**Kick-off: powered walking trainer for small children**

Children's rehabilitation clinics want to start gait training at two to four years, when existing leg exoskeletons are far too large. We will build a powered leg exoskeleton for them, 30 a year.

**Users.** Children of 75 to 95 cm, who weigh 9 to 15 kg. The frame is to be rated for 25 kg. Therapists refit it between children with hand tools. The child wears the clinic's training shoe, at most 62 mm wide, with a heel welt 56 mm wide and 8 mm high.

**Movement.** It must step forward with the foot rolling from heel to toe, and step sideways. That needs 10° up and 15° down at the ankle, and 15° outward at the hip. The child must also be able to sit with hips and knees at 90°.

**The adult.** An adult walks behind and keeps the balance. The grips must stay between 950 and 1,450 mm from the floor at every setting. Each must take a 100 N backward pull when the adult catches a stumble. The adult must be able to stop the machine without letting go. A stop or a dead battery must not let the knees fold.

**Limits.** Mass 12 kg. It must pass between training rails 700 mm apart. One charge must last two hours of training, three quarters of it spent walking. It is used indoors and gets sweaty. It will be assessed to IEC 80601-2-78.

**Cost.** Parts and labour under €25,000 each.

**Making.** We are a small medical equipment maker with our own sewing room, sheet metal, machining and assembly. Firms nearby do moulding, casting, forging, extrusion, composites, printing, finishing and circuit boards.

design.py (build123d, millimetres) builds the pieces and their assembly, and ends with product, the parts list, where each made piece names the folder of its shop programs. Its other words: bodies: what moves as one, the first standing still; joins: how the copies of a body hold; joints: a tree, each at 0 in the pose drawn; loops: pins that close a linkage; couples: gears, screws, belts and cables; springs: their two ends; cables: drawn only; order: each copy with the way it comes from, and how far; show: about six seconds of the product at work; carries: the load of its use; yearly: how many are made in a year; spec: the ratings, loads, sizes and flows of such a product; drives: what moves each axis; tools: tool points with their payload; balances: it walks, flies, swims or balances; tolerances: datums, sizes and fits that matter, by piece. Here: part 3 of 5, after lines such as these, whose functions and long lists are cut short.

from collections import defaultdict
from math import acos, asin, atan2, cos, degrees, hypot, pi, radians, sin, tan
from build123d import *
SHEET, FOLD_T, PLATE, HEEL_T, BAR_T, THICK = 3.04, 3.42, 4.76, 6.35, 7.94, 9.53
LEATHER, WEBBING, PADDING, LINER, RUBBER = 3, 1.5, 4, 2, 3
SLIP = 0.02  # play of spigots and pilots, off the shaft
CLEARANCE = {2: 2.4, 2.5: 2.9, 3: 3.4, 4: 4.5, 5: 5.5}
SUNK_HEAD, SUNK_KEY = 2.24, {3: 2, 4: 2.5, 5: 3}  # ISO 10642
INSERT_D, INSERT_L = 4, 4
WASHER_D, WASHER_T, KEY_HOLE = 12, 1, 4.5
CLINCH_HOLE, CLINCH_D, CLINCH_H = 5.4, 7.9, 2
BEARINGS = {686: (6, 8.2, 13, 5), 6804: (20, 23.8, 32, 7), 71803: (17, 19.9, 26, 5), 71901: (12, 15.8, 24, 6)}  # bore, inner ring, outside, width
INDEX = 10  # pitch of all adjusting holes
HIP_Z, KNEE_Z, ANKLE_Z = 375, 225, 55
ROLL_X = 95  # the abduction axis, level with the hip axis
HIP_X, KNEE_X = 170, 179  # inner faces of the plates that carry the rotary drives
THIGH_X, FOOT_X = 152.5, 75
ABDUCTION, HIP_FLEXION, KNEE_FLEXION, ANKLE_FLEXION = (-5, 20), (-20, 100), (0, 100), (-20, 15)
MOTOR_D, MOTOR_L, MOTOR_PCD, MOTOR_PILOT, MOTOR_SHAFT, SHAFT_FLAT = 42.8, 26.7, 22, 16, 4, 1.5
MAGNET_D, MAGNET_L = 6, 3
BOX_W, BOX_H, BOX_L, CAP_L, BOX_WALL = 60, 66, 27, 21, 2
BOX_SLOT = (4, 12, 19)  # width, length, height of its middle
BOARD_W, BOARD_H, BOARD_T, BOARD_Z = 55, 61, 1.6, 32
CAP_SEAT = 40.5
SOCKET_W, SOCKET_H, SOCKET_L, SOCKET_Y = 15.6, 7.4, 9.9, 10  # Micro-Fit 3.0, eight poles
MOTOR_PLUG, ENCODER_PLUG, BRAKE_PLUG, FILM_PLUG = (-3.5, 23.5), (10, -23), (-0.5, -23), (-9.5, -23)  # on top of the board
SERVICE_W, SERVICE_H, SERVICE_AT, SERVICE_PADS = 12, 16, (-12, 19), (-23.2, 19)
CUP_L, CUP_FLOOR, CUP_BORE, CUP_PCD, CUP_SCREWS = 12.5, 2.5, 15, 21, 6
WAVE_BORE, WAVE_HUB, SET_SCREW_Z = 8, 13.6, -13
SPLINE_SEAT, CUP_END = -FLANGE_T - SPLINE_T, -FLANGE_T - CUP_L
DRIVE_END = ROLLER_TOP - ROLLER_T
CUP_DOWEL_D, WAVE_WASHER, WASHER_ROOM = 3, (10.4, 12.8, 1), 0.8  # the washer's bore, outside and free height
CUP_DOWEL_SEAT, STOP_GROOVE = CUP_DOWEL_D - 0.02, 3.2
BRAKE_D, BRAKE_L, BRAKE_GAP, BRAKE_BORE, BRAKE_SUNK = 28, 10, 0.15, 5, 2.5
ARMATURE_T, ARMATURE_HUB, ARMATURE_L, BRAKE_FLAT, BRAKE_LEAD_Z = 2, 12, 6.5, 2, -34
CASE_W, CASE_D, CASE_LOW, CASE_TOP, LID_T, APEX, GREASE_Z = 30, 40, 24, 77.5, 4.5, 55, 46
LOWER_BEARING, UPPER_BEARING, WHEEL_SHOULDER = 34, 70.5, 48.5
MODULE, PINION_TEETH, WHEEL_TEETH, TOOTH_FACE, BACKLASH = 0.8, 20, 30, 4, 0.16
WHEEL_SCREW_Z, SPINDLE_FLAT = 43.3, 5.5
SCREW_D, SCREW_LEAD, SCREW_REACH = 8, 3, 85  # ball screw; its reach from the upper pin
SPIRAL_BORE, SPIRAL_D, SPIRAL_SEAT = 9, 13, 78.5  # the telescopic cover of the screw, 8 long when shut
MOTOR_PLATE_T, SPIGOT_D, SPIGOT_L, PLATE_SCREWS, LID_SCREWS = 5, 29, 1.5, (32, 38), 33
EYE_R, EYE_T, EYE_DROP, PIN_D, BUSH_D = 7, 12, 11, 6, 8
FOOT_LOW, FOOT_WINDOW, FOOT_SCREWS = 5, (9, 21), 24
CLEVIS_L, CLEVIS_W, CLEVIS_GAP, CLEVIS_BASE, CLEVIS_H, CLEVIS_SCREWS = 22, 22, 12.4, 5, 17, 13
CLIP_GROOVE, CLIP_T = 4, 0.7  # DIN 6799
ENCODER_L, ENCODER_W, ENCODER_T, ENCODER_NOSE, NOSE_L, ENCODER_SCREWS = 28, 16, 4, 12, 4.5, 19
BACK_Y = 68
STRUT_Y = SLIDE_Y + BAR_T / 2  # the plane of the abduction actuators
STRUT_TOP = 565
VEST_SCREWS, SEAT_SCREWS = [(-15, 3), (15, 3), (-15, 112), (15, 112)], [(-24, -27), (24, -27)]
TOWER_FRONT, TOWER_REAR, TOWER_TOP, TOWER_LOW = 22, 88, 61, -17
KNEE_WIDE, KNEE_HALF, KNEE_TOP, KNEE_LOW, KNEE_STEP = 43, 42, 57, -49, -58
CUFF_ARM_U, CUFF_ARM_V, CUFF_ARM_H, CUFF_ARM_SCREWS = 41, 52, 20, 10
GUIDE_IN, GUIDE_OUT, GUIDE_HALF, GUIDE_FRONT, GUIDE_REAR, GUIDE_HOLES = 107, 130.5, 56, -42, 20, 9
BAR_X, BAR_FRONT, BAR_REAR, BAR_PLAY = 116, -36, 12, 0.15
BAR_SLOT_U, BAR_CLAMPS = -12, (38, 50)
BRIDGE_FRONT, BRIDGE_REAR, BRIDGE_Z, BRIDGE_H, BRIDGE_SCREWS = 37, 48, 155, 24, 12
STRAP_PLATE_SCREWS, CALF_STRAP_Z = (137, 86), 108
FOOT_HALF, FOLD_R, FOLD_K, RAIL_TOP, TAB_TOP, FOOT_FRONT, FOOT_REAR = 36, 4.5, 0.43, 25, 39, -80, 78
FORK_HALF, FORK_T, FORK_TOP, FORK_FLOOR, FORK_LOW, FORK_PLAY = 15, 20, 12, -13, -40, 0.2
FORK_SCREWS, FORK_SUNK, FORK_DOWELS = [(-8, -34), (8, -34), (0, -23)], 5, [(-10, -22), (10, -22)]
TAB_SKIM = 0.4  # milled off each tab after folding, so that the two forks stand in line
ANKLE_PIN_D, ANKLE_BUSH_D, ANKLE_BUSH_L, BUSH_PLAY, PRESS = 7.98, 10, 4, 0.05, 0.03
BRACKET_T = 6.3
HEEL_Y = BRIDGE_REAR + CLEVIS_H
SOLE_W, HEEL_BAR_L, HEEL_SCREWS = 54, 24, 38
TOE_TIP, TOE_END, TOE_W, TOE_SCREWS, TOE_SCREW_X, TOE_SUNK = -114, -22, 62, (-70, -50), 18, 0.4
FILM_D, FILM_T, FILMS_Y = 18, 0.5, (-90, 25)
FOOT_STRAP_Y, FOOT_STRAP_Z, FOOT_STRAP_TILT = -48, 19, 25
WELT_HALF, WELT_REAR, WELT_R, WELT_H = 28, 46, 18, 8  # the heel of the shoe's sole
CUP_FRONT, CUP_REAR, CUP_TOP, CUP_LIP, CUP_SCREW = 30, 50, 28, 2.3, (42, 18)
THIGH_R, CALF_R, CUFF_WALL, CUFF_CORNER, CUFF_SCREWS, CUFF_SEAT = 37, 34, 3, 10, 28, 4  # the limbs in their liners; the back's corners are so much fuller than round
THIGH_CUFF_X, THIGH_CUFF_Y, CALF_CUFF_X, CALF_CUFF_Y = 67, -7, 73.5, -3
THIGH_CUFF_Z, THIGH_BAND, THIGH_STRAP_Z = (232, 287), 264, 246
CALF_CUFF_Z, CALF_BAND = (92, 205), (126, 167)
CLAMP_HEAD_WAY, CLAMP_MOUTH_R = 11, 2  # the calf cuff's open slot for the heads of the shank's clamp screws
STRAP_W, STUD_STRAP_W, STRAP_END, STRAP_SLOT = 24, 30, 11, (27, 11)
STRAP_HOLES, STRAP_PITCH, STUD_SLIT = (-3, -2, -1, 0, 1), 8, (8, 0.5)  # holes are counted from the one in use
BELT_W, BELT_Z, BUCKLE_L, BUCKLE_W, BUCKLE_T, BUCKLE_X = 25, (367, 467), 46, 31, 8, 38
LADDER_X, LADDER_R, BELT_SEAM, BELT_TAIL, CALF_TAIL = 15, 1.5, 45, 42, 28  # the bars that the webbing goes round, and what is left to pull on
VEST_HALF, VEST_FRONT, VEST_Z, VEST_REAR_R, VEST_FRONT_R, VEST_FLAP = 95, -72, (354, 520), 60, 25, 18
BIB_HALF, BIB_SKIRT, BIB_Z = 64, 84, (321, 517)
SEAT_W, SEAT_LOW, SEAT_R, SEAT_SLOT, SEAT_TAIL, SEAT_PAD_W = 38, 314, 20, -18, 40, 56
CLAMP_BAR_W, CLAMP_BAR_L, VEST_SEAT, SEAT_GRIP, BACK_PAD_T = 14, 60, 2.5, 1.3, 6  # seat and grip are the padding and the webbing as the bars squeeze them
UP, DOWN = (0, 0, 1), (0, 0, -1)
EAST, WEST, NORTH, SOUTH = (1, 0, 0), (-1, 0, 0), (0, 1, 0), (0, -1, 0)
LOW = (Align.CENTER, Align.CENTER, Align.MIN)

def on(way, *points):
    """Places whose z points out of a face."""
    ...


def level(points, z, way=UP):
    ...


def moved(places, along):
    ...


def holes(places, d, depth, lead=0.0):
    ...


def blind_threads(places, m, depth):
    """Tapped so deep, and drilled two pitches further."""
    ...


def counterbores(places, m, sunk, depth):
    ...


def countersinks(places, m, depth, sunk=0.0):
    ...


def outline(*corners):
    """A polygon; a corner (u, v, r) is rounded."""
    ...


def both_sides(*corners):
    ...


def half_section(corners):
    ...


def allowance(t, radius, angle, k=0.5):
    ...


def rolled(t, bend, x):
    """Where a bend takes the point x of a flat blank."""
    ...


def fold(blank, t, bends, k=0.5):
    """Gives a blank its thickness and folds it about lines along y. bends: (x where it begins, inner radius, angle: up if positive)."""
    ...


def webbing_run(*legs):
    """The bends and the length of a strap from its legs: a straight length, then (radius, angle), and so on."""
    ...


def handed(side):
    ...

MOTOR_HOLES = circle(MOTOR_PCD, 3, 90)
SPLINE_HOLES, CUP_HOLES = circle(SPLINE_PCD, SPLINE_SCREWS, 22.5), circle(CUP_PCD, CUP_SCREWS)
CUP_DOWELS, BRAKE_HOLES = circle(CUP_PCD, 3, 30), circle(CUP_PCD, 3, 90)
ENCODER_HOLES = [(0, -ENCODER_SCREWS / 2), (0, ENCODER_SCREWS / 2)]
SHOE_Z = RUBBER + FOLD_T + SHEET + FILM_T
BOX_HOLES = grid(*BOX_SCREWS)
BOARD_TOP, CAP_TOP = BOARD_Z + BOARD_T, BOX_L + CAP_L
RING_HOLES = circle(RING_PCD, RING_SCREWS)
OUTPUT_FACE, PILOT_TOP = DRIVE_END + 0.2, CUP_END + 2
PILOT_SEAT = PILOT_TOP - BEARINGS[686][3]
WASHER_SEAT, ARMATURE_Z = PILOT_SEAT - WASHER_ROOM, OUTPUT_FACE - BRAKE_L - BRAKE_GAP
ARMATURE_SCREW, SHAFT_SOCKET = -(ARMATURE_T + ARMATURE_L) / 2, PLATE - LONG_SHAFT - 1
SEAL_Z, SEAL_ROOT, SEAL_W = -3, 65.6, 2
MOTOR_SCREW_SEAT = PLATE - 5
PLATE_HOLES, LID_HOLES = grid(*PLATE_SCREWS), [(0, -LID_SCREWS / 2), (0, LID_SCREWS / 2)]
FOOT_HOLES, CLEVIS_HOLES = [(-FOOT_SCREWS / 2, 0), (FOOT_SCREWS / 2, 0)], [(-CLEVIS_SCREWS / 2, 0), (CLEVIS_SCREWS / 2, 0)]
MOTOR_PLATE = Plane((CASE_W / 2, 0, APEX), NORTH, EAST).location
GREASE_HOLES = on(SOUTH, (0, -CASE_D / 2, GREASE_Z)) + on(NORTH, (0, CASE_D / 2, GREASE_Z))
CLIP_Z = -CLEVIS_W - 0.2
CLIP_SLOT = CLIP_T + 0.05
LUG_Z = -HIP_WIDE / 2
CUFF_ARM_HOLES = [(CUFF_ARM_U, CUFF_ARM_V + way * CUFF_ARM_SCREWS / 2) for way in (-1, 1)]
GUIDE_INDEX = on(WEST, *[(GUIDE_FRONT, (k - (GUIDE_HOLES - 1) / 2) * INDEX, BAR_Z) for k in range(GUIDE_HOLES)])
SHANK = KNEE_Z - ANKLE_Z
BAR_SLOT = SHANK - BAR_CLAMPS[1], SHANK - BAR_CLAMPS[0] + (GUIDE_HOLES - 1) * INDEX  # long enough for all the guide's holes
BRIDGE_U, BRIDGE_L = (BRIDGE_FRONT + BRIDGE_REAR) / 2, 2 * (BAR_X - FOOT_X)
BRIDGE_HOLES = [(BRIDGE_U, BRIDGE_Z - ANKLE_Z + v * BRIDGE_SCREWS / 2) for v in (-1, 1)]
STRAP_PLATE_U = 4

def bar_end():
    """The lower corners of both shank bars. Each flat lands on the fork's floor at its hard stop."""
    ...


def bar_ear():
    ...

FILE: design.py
def bar_holes():
    holes(level([(0, 0)], BAR_T / 2) + level([(0, 0)], -BAR_T / 2, DOWN), ANKLE_PIN_D - PRESS, BAR_T, 0.3)
    holes(level(BRIDGE_HOLES, BAR_T / 2), CLEARANCE[5], BAR_T)


def make_shank_bar():
    """About the ankle axis."""
    (ear, ear_top), front, rear, top = bar_ear(), BAR_FRONT + BAR_PLAY, BAR_REAR - BAR_PLAY, SHANK + GUIDE_HALF - 2
    with BuildPart() as bar:
        with BuildSketch():
            add(outline(*bar_end(), *ear, (rear, ear_top, 2.5), (rear, top, 3), (front, top, 3), (front, 22, 4), (1 - FORK_HALF, 15, 5)))
            add(outline((-24, 26, 5), (4, 26, 5), (4, 64, 10), (32, 92, 5), (32, 102, 5), (-24, 102, 5)), mode=Mode.SUBTRACT)
            with Locations((-25.5, 152), (1.5, 152)):
                SlotOverall(84, 10.5, rotation=90, mode=Mode.SUBTRACT)
            with Locations((BAR_SLOT_U, sum(BAR_SLOT) / 2)):
                SlotCenterToCenter(BAR_SLOT[1] - BAR_SLOT[0], CLEARANCE[5] + 0.5, rotation=90, mode=Mode.SUBTRACT)
        extrude(amount=BAR_T / 2, both=True)
        bar_holes()
        blind_threads(on(WEST, (front, SHANK + GUIDE_INDEX[-1].position.Y, 0), *[(front, z - ANKLE_Z, 0) for z in STRAP_PLATE_SCREWS]), 4, 8.5)
    return bar.part


def make_inner_bar():
    ear, ear_top = bar_ear()
    with BuildPart() as bar:
        with BuildSketch():
            add(outline(*bar_end(), *ear, (-6, ear_top, 12), (-8, 40, 30), (1 - FORK_HALF, 15, 10)))
            add(outline((2, 66, 5), (32, 93, 5), (32, 104, 5), (2, 104, 5)), mode=Mode.SUBTRACT)
        extrude(amount=BAR_T / 2, both=True)
        bar_holes()
    return bar.part


def make_calf_bridge():
    """z backward from its front face"""
    t = BRIDGE_REAR - BRIDGE_FRONT
    with BuildPart() as bridge:
        Box(BRIDGE_L, BRIDGE_H, t, align=LOW)
        holes(level([(0, v) for v, _ in CLEVIS_HOLES] + [(-CUFF_SCREWS / 2, 0), (CUFF_SCREWS / 2, 0)], t), 4, t)
        for way in (EAST, WEST):
            blind_threads(on(way, *[(way[0] * BRIDGE_L / 2, v * BRIDGE_SCREWS / 2, t / 2) for v in (-1, 1)]), 5, 10)
    return bridge.part


STRAP_PLATE_HOLES = [(0, z - CALF_STRAP_Z) for z in STRAP_PLATE_SCREWS]
CLIP_HOLE = (11, STRAP_PLATE_HOLES[0][1])


def make_strap_plate():
    with BuildPart() as plate:
        extrude(outline((-6, -29, 2), (6, -29, 2), (13, 0, 10), (18, 16, 10), (18, 36, 2), (-6, 36, 2)), PLATE / 2, both=True)
        holes(level(STRAP_PLATE_HOLES, PLATE / 2), CLEARANCE[4], PLATE)
        holes(level([(STRAP_PLATE_U, 0), CLIP_HOLE], PLATE / 2), 4, PLATE)
    return plate.part


# ======== Foot

FLOOR_HALF = FOOT_HALF - FOLD_T - FOLD_R
STIRRUP_BENDS = [(FLOOR_HALF, FOLD_R, 90)]
TAB_HALF = FOOT_HALF - TAB_SKIM
FORK_SLOT = BAR_X - FOOT_X - TAB_HALF - FORK_PLAY, BAR_X + BAR_T - FOOT_X - TAB_HALF + FORK_PLAY
ANKLE_PIN = [(0, 0), (ANKLE_PIN_D, 0, 0.6), (ANKLE_PIN_D, FORK_T, 0.2), (MAGNET_D + 0.1, FORK_T), (MAGNET_D + 0.1, FORK_T - MAGNET_L), (0, FORK_T - MAGNET_L)]
HEEL_HOLES = [(-HEEL_SCREWS / 2, 0), (HEEL_SCREWS / 2, 0)]
CUP_INSERTS = [place for way in (EAST, WEST) for place in on(way, (way[0] * (FOOT_HALF - FOLD_T - 0.2), *CUP_SCREW))]
TOE_HOLES = [(u * TOE_SCREW_X, v) for u in (-1, 1) for v in TOE_SCREWS]


def stirrup_blank():
    """The half on +x, flat."""
    def side(z):
        return FLOOR_HALF + allowance(FOLD_T, FOLD_R, 90, FOLD_K) + z - RUBBER - FOLD_T - FOLD_R

    return outline((0, FOOT_FRONT), (side(RAIL_TOP), FOOT_FRONT, 5), (side(RAIL_TOP), -32, 8), (side(TAB_TOP), -FORK_HALF, 4), (side(TAB_TOP), FORK_HALF, 4), (side(RAIL_TOP), 32, 8),
                   (side(RAIL_TOP), FOOT_REAR, 8), (0, FOOT_REAR), (0, 8), (12, 8, 6), (12, -40, 6), (0, -40))


def make_stirrup():
    with BuildPart() as stirrup:
        fold(stirrup_blank(), FOLD_T, STIRRUP_BENDS, FOLD_K)
        holes(on(EAST, *[(FOOT_HALF, u, ANKLE_Z + v - RUBBER) for u, v in FORK_SCREWS]), CLINCH_HOLE, FOLD_T)
        holes(on(EAST, *[(FOOT_HALF, u, ANKLE_Z + v - RUBBER) for u, v in FORK_DOWELS]), CUP_DOWEL_D + SLIP, FOLD_T)
        holes(on(EAST, (FOOT_HALF, FOOT_STRAP_Y, FOOT_STRAP_Z - RUBBER)), 3, FOLD_T)
        holes(on(EAST, (FOOT_HALF, CUP_SCREW[0], CUP_SCREW[1] - RUBBER)), CLEARANCE[3], FOLD_T)
        with BuildSketch(Plane.YZ.offset(TAB_HALF).shift_origin((TAB_HALF, 0, ANKLE_Z - RUBBER))):
            add(outline(*both_sides((FORK_HALF + 1, FORK_LOW - 1, 5), (FORK_HALF + 1, 0))))
        extrude(amount=TAB_SKIM, mode=Mode.SUBTRACT)
        mirror(about=Plane.YZ)
        holes(level([(0, HEEL_Y + v) for v, _ in CLEVIS_HOLES], FOLD_T), CLEARANCE[4], FOLD_T)
        countersinks(level([(u, HEEL_Y) for u, _ in HEEL_HOLES], 0, DOWN), 4, FOLD_T)
        countersinks(level(TOE_HOLES, 0, DOWN), 3, FOLD_T, TOE_SUNK)
    return stirrup.part


def make_ankle_fork():
    """About the ankle axis, with z outward from the stirrup."""
    with BuildPart() as fork:
        extrude(outline(*both_sides((FORK_HALF, FORK_LOW, 5), (FORK_HALF, FORK_TOP, 4))), FORK_T)
        with Locations((0, FORK_FLOOR, FORK_SLOT[0])):
            Box(3 * FORK_HALF, 3 * FORK_TOP, FORK_SLOT[1] - FORK_SLOT[0], align=(Align.CENTER, Align.MIN, Align.MIN), mode=Mode.SUBTRACT)
        holes(level([(0, 0)], FORK_T), ANKLE_BUSH_D, FORK_T, 0.3)
        counterbores(level(FORK_SCREWS, FORK_T), 4, FORK_SUNK, FORK_T)
        holes(level(FORK_DOWELS, 0, DOWN), CUP_DOWEL_SEAT, FORK_T, 0.3)
        holes(level([(v, u) for u, v in ENCODER_HOLES], FORK_T), 2.5, FORK_T - FORK_SLOT[1])
    return fork.part


def make_ankle_pin():
    with BuildPart() as pin:
        revolve(half_section(ANKLE_PIN))
    return pin.part


def make_encoder_bracket():
    with BuildPart() as bracket:
        extrude(outline(*both_sides((7, FORK_LOW + 2, 4), (FORK_HALF, -12, 10), (FORK_HALF, 9, 4))), BRACKET_T)
        with BuildSketch(Plane.XY.offset(BRACKET_T)):  # a cheek each side of the encoder's lead
            with Locations((0, -22)), GridLocations(8, 1, 2, 1):
                RectangleRounded(3, 24, 1)
        extrude(amount=ENCODER_T)
        holes(level([(0, 0)], BRACKET_T), ENCODER_NOSE + 0.3, BRACKET_T)
        holes(level([(v, u) for u, v in ENCODER_HOLES], BRACKET_T), CLEARANCE[2.5], BRACKET_T)
    return bracket.part


def make_heel_bar():
    with BuildPart() as bar:
        with BuildSketch():
            SlotOverall(SOLE_W, HEEL_BAR_L)
        extrude(amount=HEEL_T)
        holes(level(HEEL_HOLES + [(0, v) for v, _ in CLEVIS_HOLES], HEEL_T), 4, HEEL_T)
    return bar.part


def make_heel_cup():
    """It stops the shoe, and its lip holds the heel down by the welt"""
    half, floor, rear = FOOT_HALF - FOLD_T - 0.2, RUBBER + FOLD_T, WELT_REAR + 0.3
    with BuildPart() as cup:
        with BuildSketch(Plane.XY.offset(floor)):
            add(outline(*both_sides((half, CUP_FRONT), (half, CUP_REAR, 5))))
            add(outline(*both_sides((WELT_HALF + 0.3, 0), (WELT_HALF + 0.3, rear, WELT_R))), mode=Mode.SUBTRACT)
        extrude(amount=CUP_TOP - floor)
        with Locations((0, rear - CUP_LIP, SHOE_Z + WELT_H + 0.2)):
            Box(32, CUP_LIP + 1, 4, align=(Align.CENTER, Align.MIN, Align.MIN))
        extrude(Plane.XZ * outline(*both_sides((half - 3, floor), (half + 1, floor + 4), (half + 1, CUP_TOP))), CUP_REAR, both=True, mode=Mode.INTERSECT)
        with Locations((0, rear, floor)):  # for the films' lead
            Box(6, 10, 5, align=LOW, mode=Mode.SUBTRACT)
        holes(CUP_INSERTS, INSERT_D, INSERT_L + 2)
    return cup.part


def toe_outline(rear):
    return both_sides((TOE_W / 2, TOE_TIP, 24), (TOE_W / 2, rear, 2))


def make_toe_plate():
    """Its rows of holes set the foot's length."""
    with BuildPart() as plate:
        extrude(outline(*both_sides((TOE_W / 2, TOE_TIP, 24), (TOE_W / 2, FOOT_FRONT - 6, 3), (SOLE_W / 2, FOOT_FRONT - 2, 3), (SOLE_W / 2, TOE_END, 3))), SHEET)
        holes(level([(u * TOE_SCREW_X, TOE_SCREWS[0] + k * INDEX) for u in (-1, 1) for k in range(5)], SHEET), 3, SHEET)
    return plate.part


def make_sole_tread():
    with BuildPart() as tread:
        with BuildSketch():
            add(outline(*both_sides((SOLE_W / 2, FOOT_FRONT, 4), (SOLE_W / 2, FOOT_REAR, 8))))
            with Locations(*TOE_HOLES, *[(u, HEEL_Y) for u, _ in HEEL_HOLES]):
                Circle(4.75, mode=Mode.SUBTRACT)
        extrude(amount=RUBBER)
    return tread.part


def make_toe_tread():
    with BuildPart() as tread:
        extrude(outline(*toe_outline(FOOT_FRONT - 7)), 2 * RUBBER)
    return tread.part


def make_heel_pad():
    with BuildPart() as pad:
        extrude(outline(*both_sides((SOLE_W / 2, TOE_END + 2, 3), (SOLE_W / 2, WELT_REAR, WELT_R))), RUBBER)
    return pad.part


# ======== Cuffs, straps and vest

THIGH_HALF, CALF_HALF = THIGH_R + LINER + CUFF_WALL, CALF_R + LINER + CUFF_WALL
LINER_END, LINER_KEY = 4, 7
CUFF_MOUNT = KNEE_X - KNEE_WIDE - PLATE - THIGH_CUFF_X
CUFF_ARM_FRONT, THIGH_PAD_Z = CUFF_ARM_U - THICK / 2, (THIGH_BAND + THIGH_CUFF_Z[1]) / 2 - KNEE_Z
THIGH_CUFF_SCREWS = on(SOUTH, *[(u * CUFF_SCREWS / 2, CUFF_ARM_FRONT - CUFF_SEAT, THIGH_PAD_Z) for u in (-1, 1)])
THIGH_STRAP_Y = THIGH_CUFF_Y + 3
CALF_SCREWS = on(SOUTH, *[(FOOT_X - CALF_CUFF_X + u * CUFF_SCREWS / 2, BRIDGE_FRONT - CUFF_SEAT, BRIDGE_Z - CALF_STRAP_Z) for u in (-1, 1)])
CALF_STRAP_Y, CALF_STRAP_FRONT = -21, BAR_FRONT + BAR_PLAY - PLATE
CALF_STRAP_R, CALF_BUCKLE_X = 12, 74
# A liner: the limb's radius, its height, and the heights of the holes through which a key reaches the cuff's screws
THIGH_LINER = THIGH_R, THIGH_CUFF_Z[1] - THIGH_BAND, [0]
CALF_LINER = CALF_R, CALF_BAND[1] - CALF_BAND[0], [way * (BRIDGE_Z - sum(CALF_BAND) / 2) for way in (-1, 1)]
# A pair of leather straps: half the width between their screws, how far they rise from these, and the radius of their bends
THIGH_STRAPS, FOOT_STRAPS = (THIGH_HALF, THIGH_STRAP_Y - THIGH_CUFF_Y + THIGH_R + 1, 34), (FOOT_HALF, 28.5, 16)


def cuff_plan(half, middle, front):
    """A U round the limb, open to the front. Its back is thick where the straps bend it most."""
    inside = half - CUFF_WALL
    with BuildSketch() as plan:
        add(outline(*both_sides((half, front), (half, middle + half, half - CUFF_CORNER))))
        with Locations((0, middle)):
            Circle(inside, mode=Mode.SUBTRACT)
            Rectangle(2 * inside, half, align=(Align.CENTER, Align.MAX), mode=Mode.SUBTRACT)
    return plan.sketch


def insert_boss(place):
    with Locations(place * Pos(0, 0, -CUFF_WALL - 2)):
        Cylinder(4.5, 3, align=LOW)
    holes([place], INSERT_D, CUFF_WALL + 2)


def cuff_pad(screws, height, half, middle):
    """A flat back for the cuff, with its two screws sunk under the liner."""
    with BuildPart() as pad:
        with Locations((screws[0].position + screws[1].position) / 2 + (0, CUFF_SEAT, 0)):
            Box(CUFF_SCREWS + 12, 16, height, align=(Align.CENTER, Align.MAX, Align.CENTER))
        with Locations((0, middle)):
            Cylinder(half - CUFF_WALL + 1, 1000, mode=Mode.SUBTRACT)
    add(pad.part)
    holes(moved(screws, 12), SUNK_HEAD * 4, 12)
    countersinks(screws, 4, CUFF_SEAT)

def make_cuff_arm():
    """From the knee's inner plate to the back of the thigh cuff"""
    tip, low, top = -CUFF_SCREWS / 2 - 6, CUFF_ARM_V - CUFF_ARM_H / 2, CUFF_ARM_V + CUFF_ARM_H / 2
    with BuildPart() as arm:
        extrude(outline((tip, THIGH_PAD_Z - 6, 3), (-tip, THIGH_PAD_Z - 6, 20), (CUFF_MOUNT, low), (CUFF_MOUNT, top), (-tip, THIGH_PAD_Z + 6, 20), (tip, THIGH_PAD_Z + 6, 3)), THICK / 2, both=True)
        holes(level([(u * CUFF_SCREWS / 2, THIGH_PAD_Z) for u in (-1, 1)], THICK / 2), 4, THICK)
        blind_threads(on(EAST, *[(CUFF_MOUNT, v, 0) for _, v in CUFF_ARM_HOLES]), 4, 9)
    return arm.part


def make_thigh_cuff(side):
    """z from the knee axis."""
    low, top, band = THIGH_CUFF_Z[0] - KNEE_Z, THIGH_CUFF_Z[1] - KNEE_Z, THIGH_BAND - KNEE_Z
    with BuildPart() as cuff:
        extrude(Pos(0, 0, low) * cuff_plan(THIGH_HALF, THIGH_CUFF_Y, THIGH_STRAP_Y - 7), top - low)
        extrude(Plane.YZ * outline((-20, low - 1), (50, low - 1), (50, band), (22, band, 6), (5, low + 2, 6), (-20, low + 2)), 50, both=True, mode=Mode.SUBTRACT)
        cuff_pad(THIGH_CUFF_SCREWS, 18, THIGH_HALF, THIGH_CUFF_Y)
        for way in (EAST, WEST):
            insert_boss(on(way, (way[0] * THIGH_HALF, THIGH_STRAP_Y, THIGH_STRAP_Z - KNEE_Z))[0])
        handed(side)
    return cuff.part


def make_calf_cuff(side):
    """z from its strap."""
    low, top, band_low, band_top = (z - CALF_STRAP_Z for z in (*CALF_CUFF_Z, *CALF_BAND))
    with BuildPart() as cuff:
        extrude(Pos(0, 0, low) * cuff_plan(CALF_HALF, CALF_CUFF_Y, CALF_STRAP_Y - 8), top - low)
        extrude(Plane.YZ * outline((-28, low, 5), (-8, low, 6), (14, band_low, 8), (50, band_low), (50, band_top), (18, band_top, 8), (-2, top, 8), (-22, top, 8), (-28, band_top, 20)), 50, both=True, mode=Mode.INTERSECT)
        with BuildSketch(Plane.YZ):  # the way to the shank's clamp screws
            with Locations((BAR_SLOT_U, KNEE_Z - sum(BAR_CLAMPS) / 2 - CALF_STRAP_Z)):
                SlotCenterToCenter(BAR_CLAMPS[1] - BAR_CLAMPS[0], 10, rotation=90)
        extrude(amount=50, both=True, mode=Mode.SUBTRACT)
        with BuildSketch(Plane.YZ):  # open at the top on the bar's side, since the screws stay with the knee when the shank is drawn out
            with Locations((BAR_SLOT_U, top)):
                SlotCenterPoint((0, 0), (0, KNEE_Z - BAR_CLAMPS[1] - CALF_CUFF_Z[1]), CLAMP_HEAD_WAY)
        extrude(amount=CALF_HALF, mode=Mode.SUBTRACT)
        fillet(cuff.edges(Select.LAST).filter_by(Axis.X).sort_by(Axis.Z)[-2:], CLAMP_MOUTH_R)
        cuff_pad(CALF_SCREWS, BRIDGE_H - 2, CALF_HALF, CALF_CUFF_Y)
        insert_boss(on(WEST, (-CALF_HALF, CALF_STRAP_Y, 0))[0])
        handed(side)
    return cuff.part


def band_blank(start, end, width, corner=2):
    return outline((start, -width / 2, corner), (end, -width / 2, corner), (end, width / 2, corner), (start, width / 2, corner))


def pierced(band, openings):
    """A flat blank with its openings: (x, y, shape)."""
    with BuildSketch() as blank:
        add(band)
        for x, y, shape in openings:
            add(Pos(x, y) * shape, mode=Mode.SUBTRACT)
    return blank.sketch


def fold_pierced(band, t, bends, openings):
    """Folds a band about one line, with its openings where the bend takes them."""
    fold(band, t, bends)
    for x, y, shape in openings:
        extrude(rolled(t, bends[0], x) * Pos(0, y, t / 2) * shape, t, both=True, mode=Mode.SUBTRACT)


def opening(d, slit=None):
    with BuildSketch() as shape:
        Circle(d / 2)
        if slit:
            Rectangle(*slit, rotation=90)
    return shape.sketch


def liner_plan(radius, height, keys):
    """Band, bends and openings."""
    length, turn = allowance(LINER, radius, 180), degrees(asin(CUFF_SCREWS / 2 / (radius + LINER / 2)))
    return band_blank(-LINER_END, length + LINER_END, height), [(0, radius, 180)], [(length * (90 + way * turn) / 180, v, opening(LINER_KEY)) for way in (-1, 1) for v in keys]


def make_liner(sizes):
    band, bends, openings = liner_plan(*sizes)
    with BuildPart() as liner:
        fold_pierced(band, LINER, bends, openings)
    return liner.part


def strap_run(half, rise, radius):
    """The bend of a leather strap, and where it passes the limb's middle."""
    return (rise - radius, radius, 90), rise - radius + allowance(LEATHER, radius, 90) + half - radius


def stud_strap_plan(half, rise, radius):
    """Band, bends and openings; the last two openings are the ends of its slot."""
    bend, middle = strap_run(half, rise, radius)
    slot = [bend[0] + (allowance(LEATHER, radius, 90) + way * STRAP_SLOT[0]) / 2 for way in (-1, 1)]
    return band_blank(-STRAP_END, middle + min(half - radius, 14), STUD_STRAP_W, 6), [bend], [(x, 0, opening(CLEARANCE[3])) for x in (0, middle)] + [(x, 0, opening(STRAP_SLOT[1])) for x in slot]


def stud_strap_blank(sizes):
    band, _, openings = stud_strap_plan(*sizes)
    with BuildSketch() as slot:
        Rectangle(*STRAP_SLOT, align=(Align.MIN, Align.CENTER))
    return pierced(band, [*openings, (*openings[-2][:2], slot.sketch)])


def tongue_strap_plan(half, rise, radius):
    """Band, bends and openings. Its holes are slit, to pass the stud's ball."""
    bend, middle = strap_run(half, rise + LEATHER, radius)
    row = [(middle + k * STRAP_PITCH, 0, opening(CLEARANCE[3], STUD_SLIT)) for k in STRAP_HOLES]
    return band_blank(-STRAP_END, row[-1][0] + 8, STRAP_W, 5), [bend], [(0, 0, opening(CLEARANCE[3])), *row]


def make_stud_strap(sizes):
    band, bends, openings = stud_strap_plan(*sizes)
    (start, radius, _), half = bends[0], STRAP_SLOT[1] / 2
    section = rolled(LEATHER, bends[0], openings[-2][0]) * Plane.YZ.location * outline((-half, -1), (half, -1), (half, LEATHER + 1), (-half, LEATHER + 1))
    with BuildPart() as strap:
        fold_pierced(band, LEATHER, bends, openings)
        revolve(section, Axis((start, 0, LEATHER + radius), SOUTH), STRAP_SLOT[0] / allowance(LEATHER, radius, 1), mode=Mode.SUBTRACT)
    return strap.part


def make_tongue_strap(sizes):
    band, bends, openings = tongue_strap_plan(*sizes)
    with BuildPart() as strap:
        fold_pierced(band, LEATHER, bends, openings)
    return strap.part


LADDER_TURN = (LADDER_R, -180)
CALF_BENDS, CALF_STRAP_L = webbing_run(CALF_STRAP_Y - CALF_STRAP_FRONT - CALF_STRAP_R, (CALF_STRAP_R, 90), CALF_BUCKLE_X - LADDER_X - (CALF_CUFF_X - CALF_HALF + CALF_STRAP_R), LADDER_TURN, CALF_TAIL)
CALF_ANCHOR_X = BAR_X + BAR_T / 2 + STRAP_PLATE_U
TAIL_BENDS, CALF_TAIL_L = webbing_run(CALF_ANCHOR_X - CALF_BUCKLE_X - LADDER_X, (LADDER_R, 180), 22)


def calf_strap_blank():
    return pierced(band_blank(-STRAP_END, CALF_STRAP_L, BELT_W, 1), [(0, 0, opening(CLEARANCE[3]))])


def make_calf_strap():
    with BuildPart() as strap:
        fold(calf_strap_blank(), WEBBING, CALF_BENDS)
    return strap.part


def calf_tail_blank():
    return pierced(band_blank(-29, CALF_TAIL_L, BELT_W, 1), [(0, 0, opening(CLEARANCE[4]))])


def make_calf_tail():
    with BuildPart() as tail:
        fold(calf_tail_blank(), WEBBING, TAIL_BENDS)
    return tail.part


def make_pad(width, height, corner):
    """The pads of shin, chest and seat."""
    with BuildPart() as pad:
        with BuildSketch():
            RectangleRounded(width, height, corner)
        extrude(amount=PADDING)
    return pad.part


VEST_BACK, VEST_SIDE = VEST_HALF - VEST_REAR_R, BACK_Y - VEST_FRONT - VEST_REAR_R - VEST_FRONT_R
VEST_BENDS = [(VEST_BACK, VEST_REAR_R - PADDING, 90), (VEST_BACK + allowance(PADDING, VEST_REAR_R - PADDING, 90) + VEST_SIDE, VEST_FRONT_R - PADDING, 90)]
BIB_FRONT = VEST_FRONT - PADDING
BELT_R = VEST_FRONT_R + PADDING
BELT_RUN = VEST_HALF - BELT_R - BUCKLE_X - LADDER_X
BELT_BENDS, SIDE_BELT_L = webbing_run(BELT_SEAM, (BELT_R, 90), BELT_RUN, LADDER_TURN, BELT_RUN, (BELT_R + WEBBING + 2 * LADDER_R, -90), BELT_TAIL)
MIDDLE_BENDS, MIDDLE_BELT_L = webbing_run(BUCKLE_X - LADDER_X, (LADDER_R, 180), BUCKLE_X - LADDER_X - 1)
SEAT_DROP = HIP_Z + SEAT_SLOT - SEAT_LOW - WEBBING - SEAT_R
SEAT_RUN = BACK_Y - VEST_FRONT - 2 * (SEAT_R + WEBBING)
SEAT_BENDS, SEAT_STRAP_L = webbing_run(SEAT_TAIL, (PLATE / 2, -180), SEAT_DROP, (SEAT_R, 90), SEAT_RUN, (SEAT_R, 90), 60)
SHIN_PAD, CHEST_PAD, SEAT_PAD = (46, 38, 8), (56, 26, 6), (SEAT_PAD_W, SEAT_RUN, 14)
CHEST_PADS = [(way * 30, z + rise * (BUCKLE_W + CHEST_PAD[1] + 6) / 2) for way in (-1, 1) for z, rise in zip(BELT_Z, (-1, 1))]


def vest_blank():
    """The half on +x, flat, with v from the hips."""
    end = VEST_BENDS[1][0] + allowance(PADDING, *VEST_BENDS[1][1:]) + VEST_FLAP
    low, top = (z - HIP_Z for z in VEST_Z)
    with BuildSketch() as blank:
        add(outline((0, low + 8), (VEST_BACK - 12, low + 8), (VEST_BACK - 2, low), (end, low, 8), (end, top, 8), (0, top)))
        with Locations(*[(u, v) for u, v in VEST_SCREWS if u > 0]):
            Circle(CLEARANCE[4] / 2, mode=Mode.SUBTRACT)
    return blank.sketch


def make_vest():
    with BuildPart() as vest:
        fold(vest_blank(), PADDING, VEST_BENDS)
        mirror(about=Plane.YZ)
    return vest.part


def make_clamp_bar(screws):
    """It squeezes cloth or webbing against the back plate."""
    with BuildPart() as bar:
        with BuildSketch():
            SlotOverall(CLAMP_BAR_L, CLAMP_BAR_W)
        extrude(amount=FOLD_T)
        countersinks(level([(u, 0) for u, _ in screws[:2]], FOLD_T), 4, FOLD_T)
    return bar.part


def make_back_pad():
    with BuildPart() as pad:
        with BuildSketch():
            RectangleRounded(2 * VEST_BACK, VEST_SCREWS[2][1] - VEST_SCREWS[0][1] - CLAMP_BAR_W - 2, 8)
        extrude(amount=BACK_PAD_T)
    return pad.part


def make_bib():
    low, top, skirt = BIB_Z[0] - HIP_Z, BIB_Z[1] - HIP_Z, BELT_Z[0] - HIP_Z - BELT_W / 2 - 1
    with BuildPart() as bib:
        extrude(outline(*both_sides((BIB_SKIRT, low, 12), (BIB_SKIRT, skirt, 5), (BIB_HALF, skirt, 1), (BIB_HALF, top, 10))), PADDING)
    return bib.part


def make_bib_pad():
    with BuildPart() as pad:
        with BuildSketch():
            RectangleRounded(2 * BIB_HALF - 12, BELT_Z[1] - BELT_Z[0] - BUCKLE_W - 6, 10)
        extrude(amount=PADDING)
    return pad.part


def side_belt_blank():
    return band_blank(0, SIDE_BELT_L, BELT_W, 1)


def make_side_belt():
    with BuildPart() as belt:
        fold(side_belt_blank(), WEBBING, BELT_BENDS)
    return belt.part


def middle_belt_blank():
    """The half on +x, flat."""
    return outline((0, -BELT_W / 2), (MIDDLE_BELT_L, -BELT_W / 2, 1), (MIDDLE_BELT_L, BELT_W / 2, 1), (0, BELT_W / 2))


def make_middle_belt():
    with BuildPart() as belt:
        fold(middle_belt_blank(), WEBBING, MIDDLE_BENDS)
        mirror(about=Plane.YZ)
    return belt.part


def seat_strap_blank():
    """It slides under the seat bar while that is loose."""
    return band_blank(0, SEAT_STRAP_L, SEAT_W)


def make_seat_strap():
    with BuildPart() as strap:
        fold(seat_strap_blank(), WEBBING, SEAT_BENDS)
    return strap.part


# ======== Putting it together

# Every screw in metal, the rod eyes and the axle caps go in with thread-locker, but not the screws that set width and lengths or clamp straps; only their threads are listed

PLACES, BODIES = defaultdict(list), defaultdict(list, pelvis=[])
ORDER, JOINS, JOINTS, LOOPS, COUPLES, DRIVES, SPRINGS, CABLES = ([] for _ in range(8))
SIDES = {1: "left", -1: "right"}
HERE = Location()


def xyz(vector):
    return [round(value, 4) + 0.0 for value in vector]


def frame(origin, x_dir, z_dir):
    return Plane(origin, x_dir, z_dir).location


def side_frame(*origin):
    return frame(origin, NORTH, EAST)


def front_frame(*origin):
    return frame(origin, EAST, SOUTH)


def rear_frame(*origin):
    return frame(origin, WEST, NORTH)


def mirrored(place, even):
    """The same place on the right side, for a piece that is even along its own axis "x", "y" or "z"."""
    plane = Plane(place)
    origin, x, z = (Vector(-v.X, v.Y, v.Z) for v in (plane.origin, plane.x_dir, plane.z_dir))
    return frame(origin, -x if even == "x" else x, -z if even == "z" else z)


class Bench:
    """Notes the place, body and step of each copy. All is given in the bench's frame, as for the left side."""

    def __init__(self, name, base=HERE, side=1, steps=None):
        self.name, self.base, self.side, self.steps = name, base, side, [] if steps is None else steps

    def within(self, base, side=None):
        return Bench(self.name, base, side or self.side, self.steps)

    def place(self, place=HERE, even="x"):
        return self.base * place if self.side > 0 else mirrored(self.base * place, even)

    def point(self, *point):
        return xyz(self.place(Pos(*point)).position)

    def way(self, way):
        return xyz(Vector(self.point(*(Vector(way) * 1000))).sub(self.place().position).normalized())

    def copy(self, body, name, place, even="x"):
        PLACES[name].append(self.place(place, even))
        BODIES[body].append(f"{name}-{len(PLACES[name])}")
        return BODIES[body][-1]

    def step(self, copies, way, travel):
        how = {"in_place": way} if isinstance(way, str) else {"from": self.way(way), "travel": travel} if self.steps else {}
        self.steps.append({"put": copies, **how})

    def put(self, body, name, place=HERE, way=UP, travel=60, even="x", **joins):
        copy = self.copy(body, name, place, even)
        self.step([copy], way, travel)
        JOINS.extend([copy, other, how] for how, other in joins.items())
        return copy

    def unit(self, parts, place=HERE, way=UP, travel=40):
        """A bought unit whose parts lie on several bodies."""
        copies = [self.copy(body, name, place) for name, body in parts.items()]
        self.step(copies, way, travel)
        return copies

    def fasten(self, body, name, places, travel=None, **joins):
        """Screws, dowels and inserts, each along its own z."""
        ways, copies = defaultdict(list), []
        for place in places:
            copies.append(self.copy(body, name, place))
            ways[tuple(xyz(Plane(place).z_dir))].append(copies[-1])
            JOINS.extend([copies[-1], other, how] for how, other in joins.items())
        for way, row in ways.items():
            self.step(row, way, travel or float(name.split("x")[-1]) + 3)
        return copies

    def take(self, group, way, travel=80):
        ORDER.append({"group": group.name, "steps": group.steps})
        self.step(["@" + group.name], way, travel)

    def bearing(self, size, inner, outer, z, way):
        return self.unit({f"Bearing {size} inner ring": inner, f"Bearing {size} outer ring": outer}, Pos(0, 0, z), way)

    def joint(self, name, parent, child, axis=UP, at=(0, 0, 0), kind="hinge", **more):
        JOINTS.append({"name": name, "type": kind, "on": parent, "moves": child, "at": self.point(*at), "axis": self.way(axis), **more})


def cable(d, finish, *points):
    """Points are (body, place) or (body, place, way)."""
    through = []
    for k, (body, place, *way) in enumerate(points):
        here = Vector(place)
        ways = way or [sum(((Vector(points[k + n][1]) - here).normalized() * n for n in (-1, 1)), Vector())]
        through.append([body, xyz(here), xyz(Vector(ways[0]).normalized())])
    CABLES.append({"d": d, "finish": finish, "through": through})


def along(bench, body, *places):
    return [(body, bench.point(*place)) for place in places]


def leaving(bench, body, place, way):
    return body, bench.point(*place), bench.way(way)


def hand(side, name):
    return f"{SIDES[side].capitalize()} {name}"


def drive(joint, motor, ratings, **more):
    DRIVES.append({"joint": joint, "by": motor, **dict(zip(("rated", "peak", "speed"), ratings)), **more})


def motor_box(bench, body, cap, service=(), brake=False, ankle=False):
    """The box, driver and cap over a motor, in the frame of the motor's face. The ankle's box reads the films and ends the bus."""
    bench.put(body, "Motor box")
    driver = Bench(f"{bench.name} driver", bench.base)
    board = driver.put(body, "Driver board", Pos(0, 0, BOARD_Z))
    sockets = [driver.put(body, "Bus socket", Pos(BOARD_W / 2, v * SOCKET_Y, BOARD_TOP), solder=board) for v in (-1, 1)]
    for name, at in [("Motor plug", MOTOR_PLUG), ("Encoder plug", ENCODER_PLUG), *[("Brake plug", BRAKE_PLUG)] * brake, *[("Film plug", FILM_PLUG)] * ankle]:
        driver.put(body, name, Pos(*at, BOARD_TOP), solder=board)
    bench.take(driver, UP)
    for v, socket in zip((-1, 1), sockets):
        bench.put(body, "End plug" if ankle and v < 0 else "Bus plug", Pos(BOARD_W / 2, v * SOCKET_Y, BOARD_TOP), EAST, 12, snap=socket)
    cover = bench.put(body, cap)
    bench.fasten(body, "Cap screw M3x45", level(BOX_HOLES, CAP_SEAT), 56)
    for v in service:
        u, way = SERVICE_AT[0], v * SERVICE_AT[1]
        bench.put(body, "Service plug", Pos(u, way, CAP_TOP), glue=cover)
        cable(1.2, "#7a4a32 plastic", leaving(bench, body, (u + SERVICE_W / 2, way, CAP_TOP + 3), EAST), *along(bench, body, (26, v * 25, 52), (34, v * 26, 44), (34, v * 16, 24)),
              leaving(bench, body, (BOX_W / 2 - 1, 3, BOX_SLOT[2]), (-1, 0.7, 0)), *along(bench, body, (23, 13, 19), (12, 24, 18), (-5, 27.5, 19)), leaving(bench, body, (-14.5, 29.3, 30), UP),
              *along(bench, body, (-16, 24, 42), (-19, 18, 42)), leaving(bench, body, (*SERVICE_PADS, BOARD_TOP), DOWN))
    BOXES[bench.name] = bench


def rotary_drive(name, base, side, case, output, plate, service, brake=False):
    """Motor, strain-wave set and output bearing on their plate. Gives the bench and the output flange."""
    rotor, own = f"{name} rotor", Bench(name, base, side).place(even="y")
    gear = Bench(name, own)
    flange = gear.put(output, "Output flange")
    gear.fasten(output, "Dowel 3x8", level(CUP_DOWELS, CUP_END + CUP_FLOOR - 8), press=flange)
    gear.put(output, "Wave washer", Pos(0, 0, WASHER_SEAT))
    gear.bearing(686, rotor, output, PILOT_SEAT, UP)
    gear.unit({"Roller bearing inner ring": output, "Roller bearing outer ring": case}, Pos(0, 0, DRIVE_END), DOWN)
    gear.put(case, "Drive housing")
    gear.put(case, "Bearing ring", Pos(0, 0, DRIVE_END - SHEET), DOWN)
    gear.fasten(case, "Button screw M2.5x8", level(RING_HOLES, DRIVE_END - SHEET, DOWN))
    cup = gear.put(output, "Flexspline")
    gear.fasten(output, "Cap screw M3x8", level(CUP_HOLES, CUP_END + CUP_FLOOR), 25)
    gear.put(case, "Circular spline")

    motor = Bench(f"{name} motor", own)
    motor.put(case, "Motor flange")
    motor.put(case, "O-ring", Pos(0, 0, SEAL_Z), "opened")
    motor.bearing(686, rotor, case, -BEARINGS[686][3], DOWN)
    parts = motor.unit({"Motor stator": case, "Long motor rotor": rotor}, Pos(0, 0, PLATE))
    motor.fasten(case, "Cap screw M3x8", level(MOTOR_HOLES, MOTOR_SCREW_SEAT, DOWN), 20)
    motor.put(rotor, "Magnet", Pos(0, 0, PLATE + MOTOR_L), glue=parts[1])
    motor.put(rotor, "Brake shaft" if brake else "Input shaft", way=DOWN)
    wave = motor.put(rotor, "Wave generator", way=DOWN)
    motor.fasten(rotor, "Set screw M3x5", on(NORTH, (0, SHAFT_FLAT + 5, SET_SCREW_Z)), 35)
    gear.take(motor, UP)
    if brake:  # it locks the motor's shaft to the output flange, and so the whole gear
        gear.put(output, "Brake magnet", Pos(0, 0, OUTPUT_FACE), DOWN)
        gear.fasten(output, "Cap screw M2.5x12", level(BRAKE_HOLES, OUTPUT_FACE - BRAKE_L + BRAKE_SUNK, DOWN), 20)
        gear.put(rotor, "Brake armature", Pos(0, 0, ARMATURE_Z), DOWN)
        gear.fasten(rotor, "Set screw M3x4", on(NORTH, (0, BRAKE_FLAT + 4, ARMATURE_Z + ARMATURE_SCREW)), 35)

    bench = gear.within(base, side)
    bench.put(case, plate, Pos(0, 0, PLATE / 2), even="z")
    gear.fasten(case, "Cap screw M3x22", level(SPLINE_HOLES, PLATE))
    motor_box(gear.within(own * Pos(0, 0, PLATE)), case, "Box cap", service, brake)
    gear.joint(rotor, case, rotor)
    drive(name, parts, ROTARY_RATINGS, brake=brake)
    return bench, flange, {"follows": rotor, "drive": name, "between": [wave, cup], "unit": True}


def linear_actuator(name, low, high, outward, side, bodies, cap, cover, service=(), turn=0):
    """Motor, bevel pair and ball screw, from the pin low on the first of two bodies to the pin high on the other."""
    case, screw, spindle, rotor = (f"{name} {word}" for word in ("case", "screw", "spindle", "rotor"))
    along = Vector(high) - Vector(low)
    left = Bench(name, frame(low, Vector(outward) - Vector(outward).project_to_line(along), along), side)
    bench, top = Bench(name, left.place(even="y")), Pos(0, 0, along.length)

    nut = Bench(f"{name} spindle", bench.base)
    sleeve = nut.put(spindle, "Nut spindle")
    wheel = nut.put(spindle, "Bevel wheel", Pos(0, 0, APEX), DOWN)
    nut.fasten(spindle, "Set screw M3x4", on(WEST, (-SPINDLE_FLAT - 4, 0, WHEEL_SCREW_Z)))
    nut.bearing(71901, spindle, case, LOWER_BEARING, DOWN)
    _, ring = nut.bearing(71803, spindle, case, UPPER_BEARING, UP)
    pair = [nut.copy(spindle, "Ball nut", HERE), nut.copy(screw, "Ball screw", top)]
    nut.step(pair, UP, 60)
    JOINS.append([pair[0], sleeve, "glue"])

    foot = bench.put(case, "Actuator foot")
    bench.put(case, "Eye bush", on(NORTH, (0, -EYE_T / 2, 0))[0], SOUTH, press=foot)
    bench.put(case, "Screw sleeve", Pos(0, 0, FOOT_WINDOW[0]))
    JOINS.append([ring, bench.put(case, "Gear case"), "glue"])  # retaining compound, which sets under the lid's preload
    bench.fasten(case, "Cap screw M3x25", level(FOOT_HOLES, FOOT_LOW, DOWN))
    bench.fasten(case, "Button screw M4x6", GREASE_HOLES)
    bench.take(nut, UP)
    bench.put(case, "Gear lid")
    bench.fasten(case, "Button screw M3x10", level(LID_HOLES, CASE_TOP + LID_T))
    SPRINGS.append({"copy": bench.put(case, cover, Pos(0, 0, SPIRAL_SEAT)), "from": [case, bench.point(0, 0, SPIRAL_SEAT)], "to": [screw, bench.point(0, 0, along.length - EYE_DROP)]})
    eye = bench.put(screw, "Rod eye", top)
    bench.put(screw, "Eye bush", top * on(NORTH, (0, -EYE_T / 2, 0))[0], SOUTH, press=eye)

    motor, face = Bench(f"{name} motor", bench.base * MOTOR_PLATE), Pos(0, 0, MOTOR_PLATE_T)
    motor.put(case, "Motor plate")
    parts = motor.unit({"Motor stator": case, "Short motor rotor": rotor}, face)
    motor.fasten(case, "Button screw M3x10", level(MOTOR_HOLES, -SPIGOT_L, DOWN))
    motor.put(rotor, "Magnet", face * Pos(0, 0, MOTOR_L), glue=parts[1])
    pinion = motor.put(rotor, "Bevel pinion", frame((0, 0, -CASE_W / 2), SOUTH, DOWN), DOWN, glue=parts[1])
    bench.take(motor, EAST)
    bench.fasten(case, "Cap screw M3x10", [MOTOR_PLATE * place for place in level(PLATE_HOLES, MOTOR_PLATE_T)], 40)
    motor_box(bench.within(left.place(MOTOR_PLATE * face * Rot(0, 0, turn), "y")), case, cap, service, ankle=bool(turn))

    bench.joint(f"{name} swing", bodies[0], case, NORTH)
    bench.joint(f"{name} stroke", case, screw, kind="slide")
    bench.joint(spindle, case, spindle)
    bench.joint(rotor, case, rotor, EAST, (0, 0, APEX))
    LOOPS.append({"between": [screw, bodies[1]], "at": bench.point(0, 0, along.length), "axis": bench.way(NORTH)})
    COUPLES.append({"follows": spindle, "drive": f"{name} stroke", "ratio": -360 / SCREW_LEAD, "between": pair, "unit": True})
    COUPLES.append({"follows": rotor, "drive": spindle, "ratio": WHEEL_TEETH / PINION_TEETH, "between": [pinion, wheel]})
    return bench, parts


def clevis(bench, body, place):
    bench = bench.within(place)
    bench.put(body, "Clevis", travel=25)
    bench.fasten(body, "Button screw M4x12", level(CLEVIS_HOLES, CLEVIS_BASE - CLEVIS_H), 25)


def clevis_pin(bench, body, place):
    bench = bench.within(place * frame((0, -CLEVIS_W / 2, 0), DOWN, SOUTH))
    pin = bench.put(body, "Clevis pin", travel=28, even="y")
    bench.put(body, "Pin clip", Pos(0, 0, CLIP_Z - (CLIP_SLOT + CLIP_T) / 2), WEST, 9, even="y", snap=pin)


def encoder(bench, body, place, length):
    bench = bench.within(bench.base * place)
    bench.put(body, "Joint encoder", travel=20)
    bench.fasten(body, f"Cap screw M2.5x{length}", level(ENCODER_HOLES, ENCODER_T))


def anchor(bench, body, places, screw):
    """Holds straps under wide washers. places: on the straps."""
    for place in places:
        bench.put(body, f"Strap washer {screw.split()[-1].split('x')[0]}", place, Plane(place).z_dir, 6)
    bench.fasten(body, screw, moved(places, WASHER_T))


def leather_straps(bench, body, base, names, sizes):
    """A studded strap from the inner side and a tongue from the outer, which meet over the limb."""
    bench, studded, side = bench.within(base), Bench(f"{body} strap", base, bench.side), sizes[0] + LEATHER
    studded.put(body, names[0], frame((-side, 0, 0), UP, EAST), even="y")
    studded.put(body, "Strap stud", Pos(0, 0, sizes[1]), DOWN, 12)
    bench.take(studded, UP, 55)
    bench.put(body, names[1], frame((side, 0, 0), UP, WEST), travel=55, even="y")
    anchor(bench, body, on(EAST, (side, 0, 0)) + on(WEST, (-side, 0, 0)), "Button screw M3x8")


# N m rated and peak, and degrees a second. The levers of the ball screws shorten toward one end of their ranges, so that
# the abduction gives about half its torque at 20 degrees; the figures are those of the upright leg
ROTARY_RATINGS, ABDUCTION_RATINGS, ANKLE_RATINGS = (11.5, 26, 240), (25, 55, 110), (21, 45, 140)
BOXES = {}
SOLE_TOP = RUBBER + FOLD_T
HIP_LUG, BACK_LUG = (HIP_X + LUG_Z, STRUT_Y, HIP_Z + TOWER_TOP + CLEVIS_H), (ROLL_X, STRUT_Y, STRUT_TOP)
HEEL_LUG, CALF_LUG = (FOOT_X, HEEL_Y, SOLE_TOP + HEEL_T + CLEVIS_H), (FOOT_X, HEEL_Y, BRIDGE_Z)
HIP_CLEVIS, BACK_CLEVIS = frame(HIP_LUG, WEST, UP), frame(BACK_LUG, UP, EAST)
HEEL_CLEVIS, CALF_CLEVIS = frame(HEEL_LUG, NORTH, UP), frame(CALF_LUG, DOWN, NORTH)
HIP, KNEE = side_frame(HIP_X, 0, HIP_Z), side_frame(KNEE_X, 0, KNEE_Z)
FORKS = [side_frame(FOOT_X + TAB_HALF, 0, ANKLE_Z), frame((FOOT_X - TAB_HALF, 0, ANKLE_Z), SOUTH, WEST)]
HIP_COVER_L, ANKLE_COVER_L = ((Vector(high) - Vector(low)).length - EYE_DROP - SPIRAL_SEAT for low, high in ((HIP_LUG, BACK_LUG), (HEEL_LUG, CALF_LUG)))


def build_foot(side):
    body = f"{SIDES[side]} foot"
    bench = Bench(body, Pos(FOOT_X, 0, 0), side)
    stirrup = bench.put(body, "Stirrup", Pos(0, 0, RUBBER))
    toe = bench.put(body, "Toe plate", Pos(0, 0, SOLE_TOP))
    bench.fasten(body, "Sunk screw M3x6", level(TOE_HOLES, RUBBER + TOE_SUNK, DOWN))
    bench.put(body, "Heel bar", Pos(0, HEEL_Y, SOLE_TOP))
    bench.fasten(body, "Sunk screw M4x10", level([(u, HEEL_Y) for u, _ in HEEL_HOLES], RUBBER, DOWN))
    clevis(bench, body, HEEL_CLEVIS)
    bench.put(body, "Sole tread", way=DOWN, glue=stirrup)
    bench.put(body, "Toe tread", Pos(0, 0, SOLE_TOP - 2 * RUBBER), DOWN, glue=toe)
    pad = bench.put(body, "Heel pad", Pos(0, 0, SOLE_TOP), glue=stirrup)
    bench.put(body, "Force film", Pos(0, FILMS_Y[0], SOLE_TOP + SHEET), glue=toe)
    bench.put(body, "Force film", Pos(0, FILMS_Y[1], SOLE_TOP + RUBBER), glue=pad)
    heel = Bench(f"{body} cup", bench.base, side)
    heel.fasten(body, "Insert M3x4", CUP_INSERTS, press=heel.put(body, "Heel cup"))
    bench.take(heel, UP)
    bench.fasten(body, "Button screw M3x8", moved(CUP_INSERTS, FOLD_T + 0.2))
    for base in FORKS:
        cheek = bench.within(base)
        cheek.fasten(body, "Clinch nut", level(FORK_SCREWS, TAB_SKIM - FOLD_T, DOWN), 6, press=stirrup)
        fork = cheek.put(body, "Ankle fork")
        cheek.fasten(body, "Dowel 3x8", level(FORK_DOWELS, TAB_SKIM - FOLD_T), 26, press=fork)
        cheek.fasten(body, "Cap screw M4x20", level(FORK_SCREWS, FORK_T - FORK_SUNK), 28)
        cheek.put(body, "Ankle bush", Pos(0, 0, FORK_SLOT[0] - ANKLE_BUSH_L), DOWN, 10, press=fork)
        cheek.put(body, "Ankle bush", Pos(0, 0, FORK_SLOT[1]), UP, 10, press=fork)
    return bench


def build_shank(side):
    """The two bars on their bridge, with the cuff, the foot and its actuator."""
    word = SIDES[side]
    body, foot, ankle = f"{word} shank", f"{word} foot", f"{word} ankle"
    bench = Bench(body, rear_frame(FOOT_X, BRIDGE_FRONT, BRIDGE_Z), side)
    bench.put(body, "Calf bridge")
    clevis(bench, body, CALF_CLEVIS)
    cuff_bench = bench.within(Pos(CALF_CUFF_X, 0, CALF_STRAP_Z))
    cuff = cuff_bench.put(body, hand(side, "calf cuff"), way=SOUTH)
    cuff_bench.fasten(body, "Sunk screw M4x12", CALF_SCREWS, 25)
    cuff_bench.fasten(body, "Insert M3x4", on(WEST, (-CALF_HALF, CALF_STRAP_Y, 0)), press=cuff)
    cuff_bench.put(body, "Calf liner", frame((CALF_HALF - CUFF_WALL, CALF_CUFF_Y, sum(CALF_BAND) / 2 - CALF_STRAP_Z), NORTH, WEST), SOUTH, even="y", glue=cuff)
    bars = []
    for name, way in (("Shank bar", 1), ("Inner bar", -1)):
        plane = bench.within(side_frame(FOOT_X + way * (BRIDGE_L + BAR_T) / 2, 0, ANKLE_Z))
        bars.append(plane.put(body, name, way=(0, 0, way), even="z"))
        plane.fasten(body, "Cap screw M5x16", level(BRIDGE_HOLES, way * BAR_T / 2, (0, 0, way)))
    front = bench.within(front_frame(BAR_X + BAR_T / 2, CALF_STRAP_FRONT, CALF_STRAP_Z))
    front.put(body, "Strap plate", Pos(0, 0, -PLATE / 2), even="z")
    front.fasten(body, "Cap screw M4x12", level(STRAP_PLATE_HOLES, 0))
    front.fasten(body, "Cap screw M4x5", level([CLIP_HOLE], 0))

    bench = bench.within(HERE)
    bench.take(build_foot(side), DOWN, 40)
    pins = [bench.within(base).put(body, "Ankle pin", travel=24, press=bar) for base, bar in zip(FORKS, bars)]
    outer = bench.within(FORKS[0])
    outer.put(body, "Magnet", Pos(0, 0, FORK_T - MAGNET_L), glue=pins[0])
    outer.put(foot, "Encoder bracket", Pos(0, 0, FORK_T))
    encoder(outer, foot, Pos(0, 0, FORK_T + BRACKET_T) * Rot(0, 0, 90), 16)
    actuator, motor = linear_actuator(ankle, HEEL_LUG, CALF_LUG, NORTH, side, (foot, body), "Box cap", "Ankle screw cover", turn=180)
    bench.take(actuator, NORTH)
    clevis_pin(bench, foot, HEEL_CLEVIS)
    clevis_pin(bench, body, CALF_CLEVIS)
    JOINTS.append({"name": ankle, "type": "hinge", "on": body, "moves": foot, "at": [side * FOOT_X, 0, ANKLE_Z], "axis": list(WEST), "range": list(ANKLE_FLEXION)})
    drive(ankle, motor, ANKLE_RATINGS)
    return bench
